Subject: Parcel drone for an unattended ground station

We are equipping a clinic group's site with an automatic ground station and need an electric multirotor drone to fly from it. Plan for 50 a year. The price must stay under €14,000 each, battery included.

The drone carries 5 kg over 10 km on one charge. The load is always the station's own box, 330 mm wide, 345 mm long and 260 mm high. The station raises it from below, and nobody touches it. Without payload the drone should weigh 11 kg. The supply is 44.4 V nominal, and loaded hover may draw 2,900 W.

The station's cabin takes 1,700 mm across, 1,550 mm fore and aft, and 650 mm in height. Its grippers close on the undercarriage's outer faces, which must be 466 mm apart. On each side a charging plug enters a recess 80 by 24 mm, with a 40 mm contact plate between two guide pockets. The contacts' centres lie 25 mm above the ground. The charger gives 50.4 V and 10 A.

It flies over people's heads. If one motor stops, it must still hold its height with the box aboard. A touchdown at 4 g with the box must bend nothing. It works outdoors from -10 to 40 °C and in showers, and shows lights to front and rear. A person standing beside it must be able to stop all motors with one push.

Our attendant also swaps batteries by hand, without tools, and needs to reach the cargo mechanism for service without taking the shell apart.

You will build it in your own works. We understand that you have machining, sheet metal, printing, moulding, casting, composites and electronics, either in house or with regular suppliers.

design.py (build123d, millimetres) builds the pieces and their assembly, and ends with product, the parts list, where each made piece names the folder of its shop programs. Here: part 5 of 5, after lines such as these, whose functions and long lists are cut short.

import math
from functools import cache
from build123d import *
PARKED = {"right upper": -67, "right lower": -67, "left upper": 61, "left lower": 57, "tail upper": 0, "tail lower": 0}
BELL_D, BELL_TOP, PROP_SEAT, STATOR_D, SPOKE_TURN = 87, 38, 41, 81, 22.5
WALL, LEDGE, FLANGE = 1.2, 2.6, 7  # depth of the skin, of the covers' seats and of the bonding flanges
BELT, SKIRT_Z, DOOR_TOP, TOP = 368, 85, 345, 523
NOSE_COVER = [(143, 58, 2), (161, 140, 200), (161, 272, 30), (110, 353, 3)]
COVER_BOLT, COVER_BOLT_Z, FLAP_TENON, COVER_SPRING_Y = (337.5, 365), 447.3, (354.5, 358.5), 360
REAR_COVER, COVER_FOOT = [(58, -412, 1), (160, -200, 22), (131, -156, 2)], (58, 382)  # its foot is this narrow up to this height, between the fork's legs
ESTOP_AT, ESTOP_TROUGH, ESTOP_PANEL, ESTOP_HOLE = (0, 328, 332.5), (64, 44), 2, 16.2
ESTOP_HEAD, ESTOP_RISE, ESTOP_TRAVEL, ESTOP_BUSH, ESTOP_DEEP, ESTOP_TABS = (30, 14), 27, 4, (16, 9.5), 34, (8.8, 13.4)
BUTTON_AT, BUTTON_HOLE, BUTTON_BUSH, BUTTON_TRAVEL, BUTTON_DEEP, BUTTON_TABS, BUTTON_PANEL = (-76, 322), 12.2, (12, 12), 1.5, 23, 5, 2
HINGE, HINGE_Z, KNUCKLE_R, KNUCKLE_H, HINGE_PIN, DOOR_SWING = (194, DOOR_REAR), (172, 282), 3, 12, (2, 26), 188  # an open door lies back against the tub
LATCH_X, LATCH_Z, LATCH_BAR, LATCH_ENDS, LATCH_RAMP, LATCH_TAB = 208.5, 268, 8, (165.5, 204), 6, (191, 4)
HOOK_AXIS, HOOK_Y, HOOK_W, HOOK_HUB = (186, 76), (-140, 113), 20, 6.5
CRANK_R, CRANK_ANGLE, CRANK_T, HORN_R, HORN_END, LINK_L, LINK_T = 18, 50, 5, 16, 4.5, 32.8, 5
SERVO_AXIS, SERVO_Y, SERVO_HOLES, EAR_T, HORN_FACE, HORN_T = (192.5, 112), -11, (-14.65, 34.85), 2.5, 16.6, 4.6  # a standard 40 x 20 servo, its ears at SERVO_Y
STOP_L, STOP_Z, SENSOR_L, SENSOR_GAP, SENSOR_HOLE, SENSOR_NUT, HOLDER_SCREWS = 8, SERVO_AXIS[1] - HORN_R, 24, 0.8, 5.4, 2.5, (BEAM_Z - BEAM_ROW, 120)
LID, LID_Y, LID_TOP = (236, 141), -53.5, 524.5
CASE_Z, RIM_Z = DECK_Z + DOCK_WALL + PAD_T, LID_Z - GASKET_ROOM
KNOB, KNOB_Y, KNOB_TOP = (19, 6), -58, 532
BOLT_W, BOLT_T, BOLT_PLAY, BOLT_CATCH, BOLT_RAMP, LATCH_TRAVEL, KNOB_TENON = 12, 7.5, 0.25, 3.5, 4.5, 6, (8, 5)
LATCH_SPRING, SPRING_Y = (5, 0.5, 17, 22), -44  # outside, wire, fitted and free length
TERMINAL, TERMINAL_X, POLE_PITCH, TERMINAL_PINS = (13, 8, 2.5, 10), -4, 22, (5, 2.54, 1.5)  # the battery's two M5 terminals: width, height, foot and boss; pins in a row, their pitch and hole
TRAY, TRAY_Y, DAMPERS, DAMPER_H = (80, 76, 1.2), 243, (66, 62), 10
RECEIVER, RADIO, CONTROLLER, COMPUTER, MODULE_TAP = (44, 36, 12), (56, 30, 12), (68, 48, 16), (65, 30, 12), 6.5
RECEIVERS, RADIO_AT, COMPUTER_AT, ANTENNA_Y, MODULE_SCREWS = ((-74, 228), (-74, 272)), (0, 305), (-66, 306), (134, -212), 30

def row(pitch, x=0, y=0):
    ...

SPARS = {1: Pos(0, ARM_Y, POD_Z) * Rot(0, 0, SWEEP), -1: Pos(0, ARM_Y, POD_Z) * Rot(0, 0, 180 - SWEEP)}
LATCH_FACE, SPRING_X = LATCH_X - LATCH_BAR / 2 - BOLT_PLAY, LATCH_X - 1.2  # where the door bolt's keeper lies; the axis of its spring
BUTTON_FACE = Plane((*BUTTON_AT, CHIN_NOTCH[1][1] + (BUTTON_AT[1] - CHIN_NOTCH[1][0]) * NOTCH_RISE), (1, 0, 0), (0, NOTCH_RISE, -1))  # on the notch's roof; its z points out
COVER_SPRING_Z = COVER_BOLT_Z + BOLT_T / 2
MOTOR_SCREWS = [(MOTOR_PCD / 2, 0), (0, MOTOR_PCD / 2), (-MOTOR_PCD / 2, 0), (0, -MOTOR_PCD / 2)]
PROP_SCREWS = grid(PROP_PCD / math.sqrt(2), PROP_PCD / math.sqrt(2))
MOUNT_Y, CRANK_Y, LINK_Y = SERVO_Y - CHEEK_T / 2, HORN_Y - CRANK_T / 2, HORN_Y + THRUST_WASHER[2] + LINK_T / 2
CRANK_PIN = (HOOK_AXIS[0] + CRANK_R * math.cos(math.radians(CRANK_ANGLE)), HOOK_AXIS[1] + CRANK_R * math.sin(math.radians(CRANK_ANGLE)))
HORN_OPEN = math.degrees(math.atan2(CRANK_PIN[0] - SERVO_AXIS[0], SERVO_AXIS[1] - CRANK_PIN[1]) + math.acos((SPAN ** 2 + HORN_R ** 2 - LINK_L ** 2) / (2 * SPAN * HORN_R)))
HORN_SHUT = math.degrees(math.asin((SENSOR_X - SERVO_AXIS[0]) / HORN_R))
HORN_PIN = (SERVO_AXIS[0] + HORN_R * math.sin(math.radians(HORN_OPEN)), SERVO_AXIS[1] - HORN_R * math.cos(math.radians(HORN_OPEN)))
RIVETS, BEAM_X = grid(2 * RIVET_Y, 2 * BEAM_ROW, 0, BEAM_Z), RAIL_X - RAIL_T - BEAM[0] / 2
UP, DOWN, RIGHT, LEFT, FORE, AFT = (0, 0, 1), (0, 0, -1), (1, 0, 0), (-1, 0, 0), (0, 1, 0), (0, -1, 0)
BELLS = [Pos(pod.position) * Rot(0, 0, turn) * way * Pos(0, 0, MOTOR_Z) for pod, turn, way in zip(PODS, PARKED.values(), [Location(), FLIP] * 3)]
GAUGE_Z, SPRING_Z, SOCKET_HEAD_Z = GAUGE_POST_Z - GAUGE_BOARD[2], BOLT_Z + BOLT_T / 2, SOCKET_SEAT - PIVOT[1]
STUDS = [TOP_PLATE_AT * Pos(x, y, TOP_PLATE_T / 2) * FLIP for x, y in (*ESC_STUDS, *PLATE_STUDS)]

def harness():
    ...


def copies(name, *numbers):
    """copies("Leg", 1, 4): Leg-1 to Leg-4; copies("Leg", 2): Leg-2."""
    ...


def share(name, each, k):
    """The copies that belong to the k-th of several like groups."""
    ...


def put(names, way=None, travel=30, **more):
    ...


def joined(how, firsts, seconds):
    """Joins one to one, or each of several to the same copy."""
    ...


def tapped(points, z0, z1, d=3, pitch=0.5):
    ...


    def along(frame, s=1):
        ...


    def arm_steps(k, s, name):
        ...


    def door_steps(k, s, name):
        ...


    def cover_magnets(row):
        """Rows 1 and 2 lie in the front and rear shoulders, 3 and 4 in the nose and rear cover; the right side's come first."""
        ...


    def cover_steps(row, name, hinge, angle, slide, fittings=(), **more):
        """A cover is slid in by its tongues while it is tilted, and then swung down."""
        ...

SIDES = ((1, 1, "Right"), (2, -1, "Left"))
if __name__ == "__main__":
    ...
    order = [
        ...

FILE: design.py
        *[step for k, s, name in SIDES for step in (*arm_steps(k, s, name), put(f"@arm {k}", along(SPARS[s]), 220))],
        put(["Spar pin-1", "Spar pin-3"], UP, 150),
        *[step for side in SIDES for step in door_steps(*side)],
        *cover_steps(1, "Nose cover-1", (NOSE_COVER[0][1], TOP - WALL), 6, 14, aside=dict.fromkeys(("Cover bolt-1", "Cover flap-1"), [0, LATCH_TRAVEL, 0])),
        put(copies("Upper propeller", 1, 3), UP), put(copies("Lower propeller", 1, 3), DOWN),
        *[put([copy for k in rotors for copy in share(name, each, k)], side) for name, each in (("Propeller cap", 1), ("Propeller screw", 4))
          for rotors, side in (((1, 3, 5), UP), ((2, 4, 6), DOWN))],
        {"group": "lid", "steps": [put("Battery lid-1"), put("Gauge lens-1", UP), put(["Gauge board-1", "Lid gasket-1"], DOWN), put(copies("Lid fitting screw", 1, 2), DOWN),
                                   put("Bolt spring-1", AFT, 110), put("Battery bolt-1", AFT, 90), put("Bolt knob-1", path=[[0, 0, 14], [0, -40, 0]])]},
        {"group": "stack", "steps": [put("Pack manager-1"), *[put(copies("Cell", 1, 12)[k::2], DOWN, 100) for k in (0, 1)], put("Cell holder-1", RIGHT), put("Cell holder-2", LEFT)]},
        {"group": "battery", "steps": [put("Battery case-1"), put("Battery plug-1", DOWN), put(copies("Plug screw", 1, 2), DOWN),
                                       put("@stack", UP, 135), put(copies("Stack screw", 1, 6), UP, 45), put("@lid", UP), put(copies("Lid screw", 1, 4), UP)]},
        put("@battery", UP, 165), put("Rear saddle-1", path=[[0, -LATCH_TRAVEL, 0], [0, 0, 40]]),  # the seated pack is the gauge for its bolt's pocket
        *cover_steps(2, "Rear cover-1", (REAR_COVER[-1][1], 517), -10, -14, copies("Cover insert", 1, 2)), put(copies("Cover screw", 1, 2), DOWN, 80),
    ]

    # ---- Pieces
    def made(material, finish, *names, **more):
        return {name: {"folder": name.lower().replace(" ", "_"), "material": material, "finish": finish, **more} for name in names}

    def bought(what, *names):
        return {name: {"bought": what} for name in names}

    def unit(what, material, finish, grams, threads=None):
        return {"bought": what, "material": material, "finish": finish, "grams": grams, **({"threads": threads} if threads else {})}

    ALUMINIUM, GREY, BLACK = "aluminium 6061-T6", "#b4b5b7 paint", "black anodised"
    MOTOR, SERVO = "brushless outrunner motor 8110, 170 KV, 44.4 V 45 A", "digital servo 40 x 20, 180 degrees, with metal gears and aluminium arm, 24 V 0.8 A, 3.2 N m"
    STOP_BUTTON, PUSH_BUTTON = "emergency stop button 16 mm, 30 mm head, twist release, 2 NC", "panel push button 12 mm, momentary, flush, 2 A"
    module_threads = tapped(row(MODULE_SCREWS), 0, MODULE_TAP)
    ROTORS = list(PARKED)
    product = {
        "name": "Y6 parcel delivery drone",
        "yearly": 50,
        "pieces": {
            **made(ALUMINIUM, "aluminium", "Lower deck", "Main deck", "Bridge", "Girder", "Rear bulkhead", "Front bulkhead", "Tail web", "Root anchor",
                   "Front spar", "Tail spar", "Avionics tray", "Bolt keeper"),
            **made(ALUMINIUM, BLACK, "Spar clamp", "Tail hub", "Motor plate", "Lower motor plate", "Propeller cap", "Leg", "Skid", "Rail", "Cheek", "Servo mount",
                   "Sensor holder", "Hook", "Crank", "Link", "Right torque tube", "Left torque tube"),
            **made(ALUMINIUM, "#46484b paint", "Top plate"),
            **made("aluminium 7075-T6", BLACK, "Hook shaft"),
            **made("brass C360", "gold", "Power contact", "Signal contact"),
            **made("stainless steel 304", "stainless steel", "Bolt spring"),
            **made("PA12", GREY, "Right rear shoulder", "Left rear shoulder", "Right front shoulder", "Left front shoulder", "Saddle", "Rear saddle", "Nose", "Nose cover",
                   "Cover flap", "Rear cover", "Tub", "Right hinge post", "Left hinge post", "Right door", "Left door", "Right arm", "Left arm", "Fork"),
            **made("PA12", "black paint", "Bezel", "Right window", "Left window", "Right foot", "Left foot", "Charging block", "Bolt knob"),
            **made("PA12", "#303133 paint", "Battery lid"),
            **made("PA12", "grey plastic", "Battery case", "Battery dock", "Battery bolt", "Door bolt", "Cover bolt", "Cell holder"),
            **made("PA12", "black plastic", "Parcel guide"),
            **made("resin", "#2b2d30 plastic", "Front lens", folder="lens"),
            **made("resin", "#1b9de4 plastic", "Tail lens", folder="lens"),
            **made("resin", "#1b9de4 plastic", "Gauge lens"),
            **made("acrylic", "#1b9de4 plastic", "Light ring"),
            **made("PC", "clear", "Board guard", "Fuse cover"),
            **made("acrylic", "#2b2d30 plastic", "Pane"),
            **made("phenolic laminate", "black plastic", "Bay panel"),
            **made("phenolic laminate", "#55575a paint", "Rear panel"),
            **made("foam", "black foam", "Lid gasket"),
            **made("FR4", "green", "Power board", "Cargo board", "Gauge board", "Lamp board", "Park board"),
            "Motor base": unit(MOTOR, "aluminium 7075", BLACK, 24, tapped(MOTOR_SCREWS, 0, 6)),
            "Motor stator": unit(MOTOR, "silicon steel", "grey steel", 72),
            "Motor coils": unit(MOTOR, "copper", "#4a2a18 paint", 52),
            "Motor bearing": unit(MOTOR, "bearing steel", "steel", 3.5),
            "Motor bell": unit(MOTOR, "aluminium and steel", BLACK, 58, tapped(PROP_SCREWS, PROP_SEAT, PROP_SEAT - 6.5)),
            "Motor magnets": unit(MOTOR, "NdFeB", "nickel", 27),
            "Upper propeller": unit("carbon propeller 21 x 7, clockwise", "carbon fibre", "#4c4d4f plastic", 38),
            "Lower propeller": unit("carbon propeller 21 x 7, anticlockwise", "carbon fibre", "#4c4d4f plastic", 38),
            "Speed controller": unit("brushless speed controller 12S 50 A, CAN, with propeller parking", "aluminium", BLACK, 42),
            "Servo": unit(SERVO, "pa6, glass-filled", "black plastic", 62),
            "Servo horn": unit(SERVO, "aluminium", BLACK, 4, tapped([(HORN_R, 0)], HORN_FACE, HORN_FACE - HORN_T) + tapped([(0, 0)], HORN_FACE, 10)),
            **dict.fromkeys(("Hook sensor", "Door sensor"), unit("inductive proximity switch M5, 1.5 mm, NPN, 5 to 30 V", "stainless steel", "stainless steel", 3,
                                                                 [{"male": True, "d": 5, "pitch": 0.5, "from": [0, 0, 0], "to": [0, 0, -SENSOR_L]}])),
            "Horn journal": unit("aluminium round spacer M3 x 15, plain, outside 6", "aluminium", "plain aluminium", 0.82),
            "Bush": unit("flanged plain bush 6 x 8 x 6, flange 12, plastic", "filled pa6 with solid lubricant", "dark grey plastic", 0.3),
            "Shaft sleeve": unit("round spacer M6 x 10, bore 6.4, outside 12, nylon", "PA6", "white plastic", 0.9),
            "Cross pin": {**unit("slotted spring pin ISO 8752 2 x 12, heavy duty, 2.82 kN", "spring steel", "oiled spring steel", 0.18), "flexible": True},
            "Spar pin": {**unit("slotted spring pin ISO 8752 2.5 x 30, heavy duty, 4.38 kN", "spring steel", "oiled spring steel", 0.7), "flexible": True},
            **dict.fromkeys(("Link screw", "Socket screw"), unit("shoulder screw 4 x 6, M3, 12.9", "alloy steel 12.9", "blackened steel", 1.7,
                                                                 [{"male": True, "d": 3, "pitch": 0.5, "from": [0, 0, -1.5], "to": [0, 0, -7]}])),
            "Socket washer": unit("large or penny washer ISO7093 M4, 12 x 1, zinc steel", "steel", "zinc steel", 0.77),
            "Socket grommet": {**unit("rubber grommet for an 8 mm hole, 8 x 5, 1.5 mm panel", "rubber", "black rubber", 0.5), "flexible": True},
            "Horn stop": unit("brass hexagon spacer M3, 8 long", "brass", "brass", 1.4, tapped([(0, 0)], 0, STOP_L)),
            "Cell": unit("lithium pouch cell 3.7 V 20 Ah 10 C, 15 C for 30 s", "aluminium laminate", "aluminium", 345),
            "Pack manager": unit("battery management board 12S 250 A, with series links, high-side main switch, wake and presence inputs, shunt, SMBus, "
                                 "300 A fuse, protection, balancing and thermistors",
                                 "FR4", "green", 120),
            "Battery plug": unit("blind-mate battery plug 250 A, anti-spark, with sealing flange and 5 signal pins", "PA6-GF30", "black plastic", 28),
            "Battery socket": unit("blind-mate floating panel socket 250 A, with leads and 5 signal pins", "PA6-GF30", "black plastic", 34),
            "Board terminal": unit("press-fit board terminal M5, 25 pins, 250 A", "brass", "tin", 7.3, tapped([(0, 0)], TERMINAL[1], 0.4, 5, 0.8)),
            "Cable lug": unit("bare ring terminal 16 mm2, M5", "copper, tinned", "tin", 4.9),
            "Rail rivet": {**unit("blind rivet 3.2 x 6, dome, aluminium, grip 1.5 to 3.5", "aluminium AlMg3.5", "aluminium", 0.34), "set": True},
            "XT60 socket": unit("XT60PW board socket 60 A", "PA6", "yellow plastic", 4),
            "XT60 plug": unit("XT60 cable plug 60 A", "PA6", "yellow plastic", 3.5),
            "Damper": unit("silicone damper 9 x 10, two M3 holes", "silicone", "blue rubber", 1.2, tapped([(0, 0)], 0, 4.5) + tapped([(0, 0)], DAMPER_H, DAMPER_H - 4.5)),
            "Flight controller": unit("flight controller 12 V 3 W, with two supply inputs, 5 V outlets, triple IMU, barometer and compass", "aluminium", "black plastic", 70),
            "Receiver": unit("RTK satellite receiver 5 V 1 W", "aluminium", "aluminium", 24, module_threads),
            "Radio": unit("data radio 5 V 3 W, with built-in aerial", "aluminium", "aluminium", 28, module_threads),
            "Vision computer": unit("vision computer 6 to 17 V 6 W, with four camera inputs", "aluminium", BLACK, 30, module_threads),
            "Ring strip": unit("side-emitting LED strip 4 mm, blue, 7.4 V 0.9 W, 285 long, self-adhesive", "polyimide", "white plastic", 2),
            "Antenna": unit("multi-band satellite antenna", "ASA", "white plastic", 24, module_threads),
            "Camera": unit("camera module 5 V 0.8 W", "ABS", "black plastic", 7),
            "Rangefinder": unit("laser rangefinder 5 V 0.6 W", "ABS", "black plastic", 9),
            "Stop button": unit(STOP_BUTTON, "pa6", "black plastic", 5, [{"male": True, "d": ESTOP_BUSH[0], "pitch": 1, "from": [0, 0, -ESTOP_BUSH[1]], "to": [0, 0, -0.5]}]),
            "Stop button head": unit(STOP_BUTTON, "pa6", "red plastic", 6),
            "Stop button nut": unit(STOP_BUTTON, "pa6", "grey plastic", 1.5, tapped([(0, 0)], -ESTOP_PANEL - 3.9, -ESTOP_PANEL, ESTOP_BUSH[0], 1)),
            "Stop button contacts": unit(STOP_BUTTON, "pa6", "grey plastic", 5),
            "Power button": unit(PUSH_BUTTON, "stainless steel 304", "stainless steel", 5, [{"male": True, "d": BUTTON_BUSH[0], "pitch": 0.75, "from": [0, 0, 0], "to": [0, 0, -BUTTON_BUSH[1]]}]),
            "Power button cap": unit(PUSH_BUTTON, "stainless steel 304", "stainless steel", 0.8),
            "Power button nut": unit(PUSH_BUTTON, "nickel brass", "nickel", 1.1, tapped([(0, 0)], -BUTTON_PANEL, -BUTTON_PANEL - 3, BUTTON_BUSH[0], 0.75)),
            **bought("ISO7380 M3x5", "Damper screw"),
            **bought("ISO7380 M3x6", "Controller screw", "Stop screw", "Board screw", "Module screw", "Dock screw", "Cover screw"),
            **bought("ISO7380 M3x8", "Deck screw", "Anchor screw", "Cheek screw", "Servo screw"),
            **bought("ISO7380 M3x20", "Journal screw"),
            **bought("ISO7380 M4x10", "Leg screw"),
            **bought("ISO7380 M5x10", "Terminal screw"),
            **bought("ISO7380 M3x16", "Bulkhead screw"),
            **bought("ISO4762 M3x50", "Clamp bolt"),
            **bought("ISO4762 M2x4", "Park board screw"),
            **bought("ISO10642 M3x8", "Motor screw"),
            **bought("ISO10642 M3x12", "Propeller screw"),
            **bought("TAPPING 2.2x4.5", "Target screw"),
            **bought("TAPPING 2.2x6.5", "Lamp screw", "Sensor screw", "Lid fitting screw", "Keeper screw", "Shoulder screw", "Fuse cover screw"),
            **bought("TAPPING 2.9x6.5", "Tub screw", "Fairing screw"),
            **bought("TAPPING 2.9x9.5", "Rail screw", "Plug screw", "Stack screw"),
            **bought("TAPPING 2.9x22", "Lid screw"),
            **bought("ISO4035 M5x0.5", "Sensor nut", "Door sensor nut"),
            **bought("ISO10511 M3", "Stud nut"),
            **bought("NYLON M4", "Link washer"),
            **bought("ISO7089 M2.5", "Shoulder washer"),
            **bought("ISO7089 M5", "Terminal washer"),
            **bought("INSERT M3x5", "Socket insert", "Cover insert"),
            **bought("STUD M3x10", "Plate stud"),
            **bought("CLINCH M4", "Leg nut"),
            **bought("CLINCH M3", "Clinch nut"),
            **bought("STANDOFF M3x6", "Standoff"),
            **bought("ISO2338 2x26", "Hinge pin"),
            **bought("MAGNET 6x3", "Door magnet"),
            **bought("MAGNET 8x3", "Cover magnet"),
            **bought("FOOT 10x3", "Dock pad"),
        },
        "bodies": {
            "frame": ["Lower deck-1"],
            **{f"{name} rotor": [f"Motor bell-{k}", f"Motor magnets-{k}", f"{'Upper' if k % 2 else 'Lower'} propeller-{(k + 1) // 2}", f"Propeller cap-{k}",
                                 *share("Propeller screw", 4, k)] for k, name in enumerate(ROTORS, 1)},
            **{f"{name.lower()} horn": [f"Servo horn-{k}", f"Link screw-{2 * k}", f"Link washer-{2 * k}", f"Horn journal-{k}", f"Journal screw-{k}"] for k, _, name in SIDES},
            **{f"{name.lower()} link": [f"Link-{k}"] for k, _, name in SIDES},
            **{f"{name.lower()} hooks": [f"Hook shaft-{k}", f"Crank-{k}", f"Shaft sleeve-{k}", f"Link screw-{2 * k - 1}", f"Link washer-{2 * k - 1}", *share("Hook", 2, k),
                                         *share("Cross pin", 3, k)] for k, _, name in SIDES},
            **{f"{name.lower()} door": [f"{name} door-1", f"Target screw-{k}", *share("Door magnet", 2, 2 * k)] for k, _, name in SIDES},
            **{f"{name.lower()} door bolt": [f"Door bolt-{k}"] for k, _, name in SIDES},
            "battery": ["Battery case-1", "Battery plug-1", "Pack manager-1", "Battery lid-1", "Lid gasket-1", "Bolt spring-1", "Gauge lens-1", "Gauge board-1",
                        *copies("Plug screw", 1, 2), *copies("Stack screw", 1, 6), *copies("Cell", 1, 12), *copies("Cell holder", 1, 2), *copies("Lid screw", 1, 4),
                        *copies("Lid fitting screw", 1, 2)],
            "battery bolt": ["Battery bolt-1", "Bolt knob-1"],
            "cover bolt": ["Cover bolt-1", "Cover flap-1"],
            "stop button": ["Stop button head-1"],
            "power button": ["Power button cap-1"],
        },
        "joins": [
            *joined("press", copies("Clinch nut", 1, 8) + copies("Standoff", 1, 4), "Lower deck-1"),
            *joined("press", copies("Clinch nut", 9, 20) + copies("Standoff", 5, 8), "Main deck-1"),
            *[join for k, bar in enumerate(copies("Root anchor", 1, 2), 17) for join in joined("press", share("Clinch nut", 2, k), bar)],
            *[join for k in (1, 2, 3) for join in joined("press", share("Clinch nut", 4, 5 + k), f"Lower motor plate-{k}")],
            *[join for k in range(1, 5) for join in joined("press", share("Leg nut", 2, k), f"Leg-{k}")],
            *joined("press", copies("Spar pin", 1, 4), [f"Spar clamp-{k}" for k in (5, 9, 7, 11)]), *joined("press", copies("Socket insert", 1, 2), "Battery dock-1"),
            *joined("press", copies("Cover insert", 1, 2), "Rear cover-1"), *joined("press", copies("Board terminal", 1, 2), "Power board-1"),
            *[join for k, spar in enumerate(["Tail spar-1", "Tail spar-2", *copies("Front spar", 1, 2) * 2], 1) for join in joined("clamp", share("Spar clamp", 2, k), spar)],
            # Arm fairings and fork ride on their spars, clear of the hull, so that the spars can flex
            *joined("glue", copies("Tail spar", 1, 2), "Tail hub-1"), *joined("glue", copies("Tail spar", 1, 2), "Fork-1"),
            *joined("glue", [*copies("Front lens", 1, 2), "Tail lens-1"], copies("Bezel", 1, 3)),
            ["Nose-1", "Main deck-1", "glue"], *joined("glue", ["Saddle-1", "Rear saddle-1"], "Battery dock-1"),
            *[join for row, cover in ((1, "Nose cover-1"), (2, "Rear cover-1"))
              for join in joined("glue", cover_magnets(row + 2), cover) + joined("magnet", cover_magnets(row + 2), cover_magnets(row))],
            # These are stuck with tape or silicone, not epoxy, and peel off for service
            ["Flight controller-1", "Avionics tray-1", "glue"], ["Rear panel-1", "Tub-1", "glue"], *joined("glue", copies("Bezel", 1, 3), ["Right arm-1", "Left arm-1", "Fork-1"]),
            *joined("glue", ["Leg-2", "Leg-4"], "Bay panel-1"), ["Board guard-1", "Lower deck-1", "glue"], *joined("glue", copies("Ring strip", 1, 2), copies("Light ring", 1, 2)),
            *[join for k, s, name in SIDES for join in (
                *joined("glue", ["Main deck-1", "Battery dock-1", "Rear saddle-1", f"{name} front shoulder-1", *share("Cover magnet", 2, 4 * k - 2)], f"{name} rear shoulder-1"),
                *joined("glue", ["Main deck-1", "Battery dock-1", "Saddle-1", "Nose-1", *share("Door magnet", 2, 2 * k - 1), *share("Cover magnet", 2, 4 * k - 3)],
                        f"{name} front shoulder-1"),
                *joined("press", share("Spar pin", 2, k), f"Front spar-{k}"), *joined("press", share("Plate stud", len(STUDS), k), f"Top plate-{k}"),
                *joined("glue", ["Nose-1", f"Pane-{k}"], f"{name} window-1"),
                *joined("glue", [f"Front spar-{k}", f"Light ring-{k}"], f"{name} arm-1"),
                *joined("glue", share("Door magnet", 2, 2 * k), f"{name} door-1"), *joined("glue", share("Hinge pin", 2, k), f"{name} hinge post-1"),
                [f"{name} hinge post-1", "Tub-1", "glue"],
                *joined("glue", [f"Right foot-{k}", f"Left foot-{k}", f"Charging block-{k}"], f"Skid-{k}"),
                *joined("glue", [f"Left foot-{k}", f"Right foot-{k}"][::s], share("Leg", 2, k)),
                *joined("glue", share("Power contact", 2, k) + share("Signal contact", 3, k), f"Charging block-{k}"),
                *joined("glue", [f"{name} torque tube-1", *share("Parcel guide", 2, k)], f"Rail-{k}"), *joined("stake", share("Rail rivet", len(RIVETS), k), f"{name} torque tube-1"),
                *joined("press", share("Bush", 4, k), [*share("Cheek", 2, k), f"Servo mount-{k}", f"Sensor holder-{k}"]),
                [f"Shaft sleeve-{k}", f"Crank-{k}", "glue"],  # keeps the middle bush from creeping out, as the hooks do the others
                *joined("press", share("Cross pin", 3, k), [*share("Hook", 2, k), f"Crank-{k}"]), *joined("press", share("Cross pin", 3, k), f"Hook shaft-{k}"))],
            *joined("solder", copies("XT60 socket", 1, 8), "Power board-1"),
            *joined("press", copies("XT60 plug", 1, 8), copies("XT60 socket", 1, 8)),  # sprung pins, pushed in and pulled out by hand
            *joined("solder", copies("Cell", 1, 12), "Pack manager-1"),  # by their tabs; the pack is recharged, and changed as a whole
            *[join for seat in (*copies("Cell holder", 1, 2), "Battery case-1") for join in joined("glue", copies("Cell", 1, 12), seat)],  # bedded in silicone, so that no load reaches the tabs
            *joined("glue", copies("Dock pad", 1, 4), "Battery dock-1"), ["Cover flap-1", "Cover bolt-1", "glue"],
            *joined("glue", ["Gauge lens-1", "Lid gasket-1"], "Battery lid-1"), ["Bolt knob-1", "Battery bolt-1", "glue"],
        ],
        "joints": [
            *[{"name": name, "type": "hinge", "on": "frame", "moves": f"{name} rotor", "at": list(at.position), "axis": list(DOWN if "upper" in name else UP)}
              for name, at in zip(ROTORS, BELLS)],
            *[joint for k, s, side in SIDES for name in [side.lower()] for joint in (
                {"name": f"{name} servo", "type": "hinge", "on": "frame", "moves": f"{name} horn", "at": [s * SERVO_AXIS[0], SERVO_Y, SERVO_AXIS[1]], "axis": [0, s, 0],
                 "range": [0, round(HORN_OPEN - HORN_SHUT, 1)]},
                {"name": f"{name} link", "type": "hinge", "on": f"{name} horn", "moves": f"{name} link", "at": [s * HORN_PIN[0], LINK_Y, HORN_PIN[1]], "axis": [0, s, 0]},
                {"name": f"{name} hooks", "type": "hinge", "on": "frame", "moves": f"{name} hooks", "at": [s * HOOK_AXIS[0], CRANK_Y, HOOK_AXIS[1]], "axis": [0, s, 0]},
                {"name": f"{name} door", "type": "hinge", "on": "frame", "moves": f"{name} door", "at": [s * HINGE[0], HINGE[1], HINGE_Z[1]], "axis": [0, 0, -s],
                 "range": [0, DOOR_SWING], "holds_by": [f"Door bolt-{k}", f"{side} door-1"], "after": {f"{name} door bolt": LATCH_TRAVEL}},
                {"name": f"{name} door bolt", "type": "slide", "on": "frame", "moves": f"{name} door bolt", "at": [s * LATCH_X, LATCH_ENDS[1], LATCH_Z], "axis": list(FORE),
                 "range": [0, LATCH_TRAVEL]})],
            {"name": "battery", "type": "slide", "on": "frame", "moves": "battery", "at": [0, LID_Y, CASE_Z], "axis": list(UP), "range": [0, 165], "comes_out": True,
             "holds_by": ["Battery bolt-1", "Rear saddle-1"], "after": {"battery bolt": LATCH_TRAVEL}},
            {"name": "battery bolt", "type": "slide", "on": "battery", "moves": "battery bolt", "at": [0, KNOB_Y, SPRING_Z], "axis": list(FORE), "range": [0, LATCH_TRAVEL]},
            {"name": "cover bolt", "type": "slide", "on": "frame", "moves": "cover bolt", "at": [0, COVER_SPRING_Y, COVER_SPRING_Z], "axis": list(FORE), "range": [0, LATCH_TRAVEL]},
            {"name": "stop button", "type": "slide", "on": "frame", "moves": "stop button", "at": list(ESTOP_AT), "axis": list(UP), "range": [0, ESTOP_TRAVEL],
             "holds_by": ["Stop button head-1", "Stop button-1"]},
            {"name": "power button", "type": "slide", "on": "frame", "moves": "power button", "at": list(BUTTON_FACE.origin), "axis": list(-BUTTON_FACE.z_dir), "range": [0, BUTTON_TRAVEL]},
        ],
        "loops": [{"between": [f"{name.lower()} link", f"{name.lower()} hooks"], "at": [s * CRANK_PIN[0], LINK_Y, CRANK_PIN[1]], "axis": [0, s, 0]} for _, s, name in SIDES],
        "stops": [
            *[{"joint": f"{name.lower()} servo", "at": round(HORN_OPEN - HORN_SHUT, 1), "between": [f"Servo horn-{k}", f"Horn stop-{k}"]} for k, _, name in SIDES],
            *[{"joint": f"{name.lower()} door", "at": at, "between": between} for k, _, name in SIDES
              for at, between in ((0, [f"Door magnet-{4 * k - 1}", f"Door magnet-{4 * k - 3}"]), (DOOR_SWING, [f"{name} door-1", "Tub-1"]))],
            {"joint": "battery", "at": 0, "between": ["Battery case-1", "Dock pad-1"]},
            *[{"joint": "battery bolt", "at": at, "between": ["Bolt knob-1", "Battery lid-1"]} for at in (0, LATCH_TRAVEL)],
            *[{"joint": "cover bolt", "at": at, "between": ["Cover flap-1", "Nose-1"]} for at in (0, LATCH_TRAVEL)],
            *[{"joint": f"{name.lower()} door bolt", "at": at, "between": [f"Door bolt-{k}", f"Bolt keeper-{k}"]} for k, _, name in SIDES for at in (0, LATCH_TRAVEL)],
        ],
        "springs": [{"copy": "Bolt spring-1", "from": ["battery bolt", [0, SPRING_Y, SPRING_Z]], "to": ["battery", [0, SPRING_Y + LATCH_SPRING[2], SPRING_Z]]},
                    *[{"copy": f"Bolt spring-{k + 1}", "from": [f"{name.lower()} door bolt", [s * SPRING_X, LATCH_ENDS[1], LATCH_Z]],
                       "to": ["frame", [s * SPRING_X, LATCH_ENDS[1] + LATCH_SPRING[2], LATCH_Z]]} for k, s, name in SIDES],
                    {"copy": "Bolt spring-4", "from": ["cover bolt", [0, COVER_SPRING_Y, COVER_SPRING_Z]], "to": ["frame", [0, COVER_SPRING_Y + LATCH_SPRING[2], COVER_SPRING_Z]]}],
        "drives": [
            *[{"joint": name, "by": [f"Motor stator-{k}", f"Motor bell-{k}"], "rated": 1.3, "peak": 2.2, "speed": 36000} for k, name in enumerate(ROTORS, 1)],
            *[{"joint": f"{name.lower()} servo", "by": [f"Servo-{k}", f"Servo horn-{k}"], "rated": 1, "peak": 3.2, "speed": 400} for k, _, name in SIDES],
        ],
        "tools": [{"on": f"Hook-{2 * k}", "at": [s * (HOOK_AXIS[0] + 9), HOOK_Y[1], HOOK_AXIS[1] - 35], "payload_kg": 2.5} for k, s, _ in SIDES],  # each side takes half of the 5 kg parcel
        "carries": [{"on": copies("Hook", 1, 4), "newtons": 49}],
        "balances": True,
        # Supply rails
        #   44.4 V, 65 A in hover with the parcel and 240 A at the motors' peak: twelve cells (300 A for 30 s), 250 A pack manager, plug and socket, two 8 AWG leads a pole,
        #     bolted lugs, power board. The pack manager is the main switch, and runs from the cells. Five leads and pins bring it SDA, SCL, ground, wake and presence.
        #     Its plug is dead until the seated pack grounds the presence pin and the power button is held for 2 s; the same hold, disarmed, turns it off.
        #     It reports current, charge, cell voltages and temperatures to the flight controller, and while armed it neither opens for these pins nor blocks the rotors' braking current.
        #     The surge diode clamps at 87 V; every converter, diode and capacitor on this rail bears 100 V.
        #   50.4 V, 10 A of charge, half through each skid: two contacts, two 14 AWG leads, an XT60 inlet, a 10 A fuse, and diodes that keep the bare contacts dead.
        #     Three thin leads bring the station's presence and data, through resistors, clamps and a fuse that bear the charging voltage.
        #   12 V, 1 A, twice: two converters on the power board, each with its own cable to the flight controller, which feeds receivers, radio and rangefinder with 5 V by their cables: 0.8 A.
        #   24 V, 1 A, twice: two converters on the cargo board, each with its own latching cable from the power board. Each feeds one side's servo: 0.8 A.
        #   7.4 V, 1 A: a third converter on the cargo board, for its controller, the sensors and the lamps: 0.7 A.
        #   12 V, 1 A: a third converter on the power board, with its own cable to the vision computer, which feeds the cameras: 0.7 A.
        #   The power board's fuses stand in holders, under the fuse cover in the battery's well.
        # Drivers and inputs
        #   Six rotor motors, 40 A peak: a 50 A speed controller each, by three 14 AWG phase leads; it is fed by two 12 AWG leads from an XT60 outlet.
        #   Six park sensors: a cable each to its speed controller, which holds the blades. There are no brakes and no fans.
        #   Speed controllers' commands: CAN from the flight controller and the enable line, both through the cargo board, one cable to each arm and one to the tail, looped on to the second controller.
        #   Two servos, two hook sensors, two door sensors, three lamp boards: a cable each from the cargo board. An open door blocks arming. Ring strips: two leads from their lamp boards.
        #   Three cameras: a cable each to the vision computer, which has one to the flight controller. Satellite antennas: a coaxial cable each to its receiver. Gauge: a cable from the pack manager.
        #   Stop: the stop button has an opening contact and a cable for each of two 5 V lines, taken from the flight controller's two rails.
        #     Diodes on the cargo board join them, so either holds the enable line, and a push opens both and cuts the gate drivers of all six controllers; releasing it starts nothing.
        #     The kill command by radio stops them over CAN. Power button: two leads to the power board.
        #   On the cargo board each kind of lead has a latching JST plug of its own: supply XA 3, servo ZE 3, sensors ZE 4, lamp GH 2, stop GH 3, bus GH 4, link GH 5.
        #     On the power board the vision computer's is an XA 2, and the power button's beside it a GH 2.
        # The looms are sleeved, tied to spars and trusses, and pass metal edges in grommet strip; only their leads are drawn
        "cables": harness(),
        "order": order,
        "show": [
            {"move": {"right servo": round(HORN_OPEN - HORN_SHUT, 1), "left servo": round(HORN_OPEN - HORN_SHUT, 1)}, "seconds": 1.2},
            {"light": True, "seconds": 0.3},
            {"move": {name: 2160 for name in ROTORS}, "seconds": 3.5, "steady": True},
            {"move": {"right servo": 0, "left servo": 0}, "seconds": 1.2},
        ],
        "spec": {"grams": 11000, "volts": 44.4, "watts": 2900},
    }
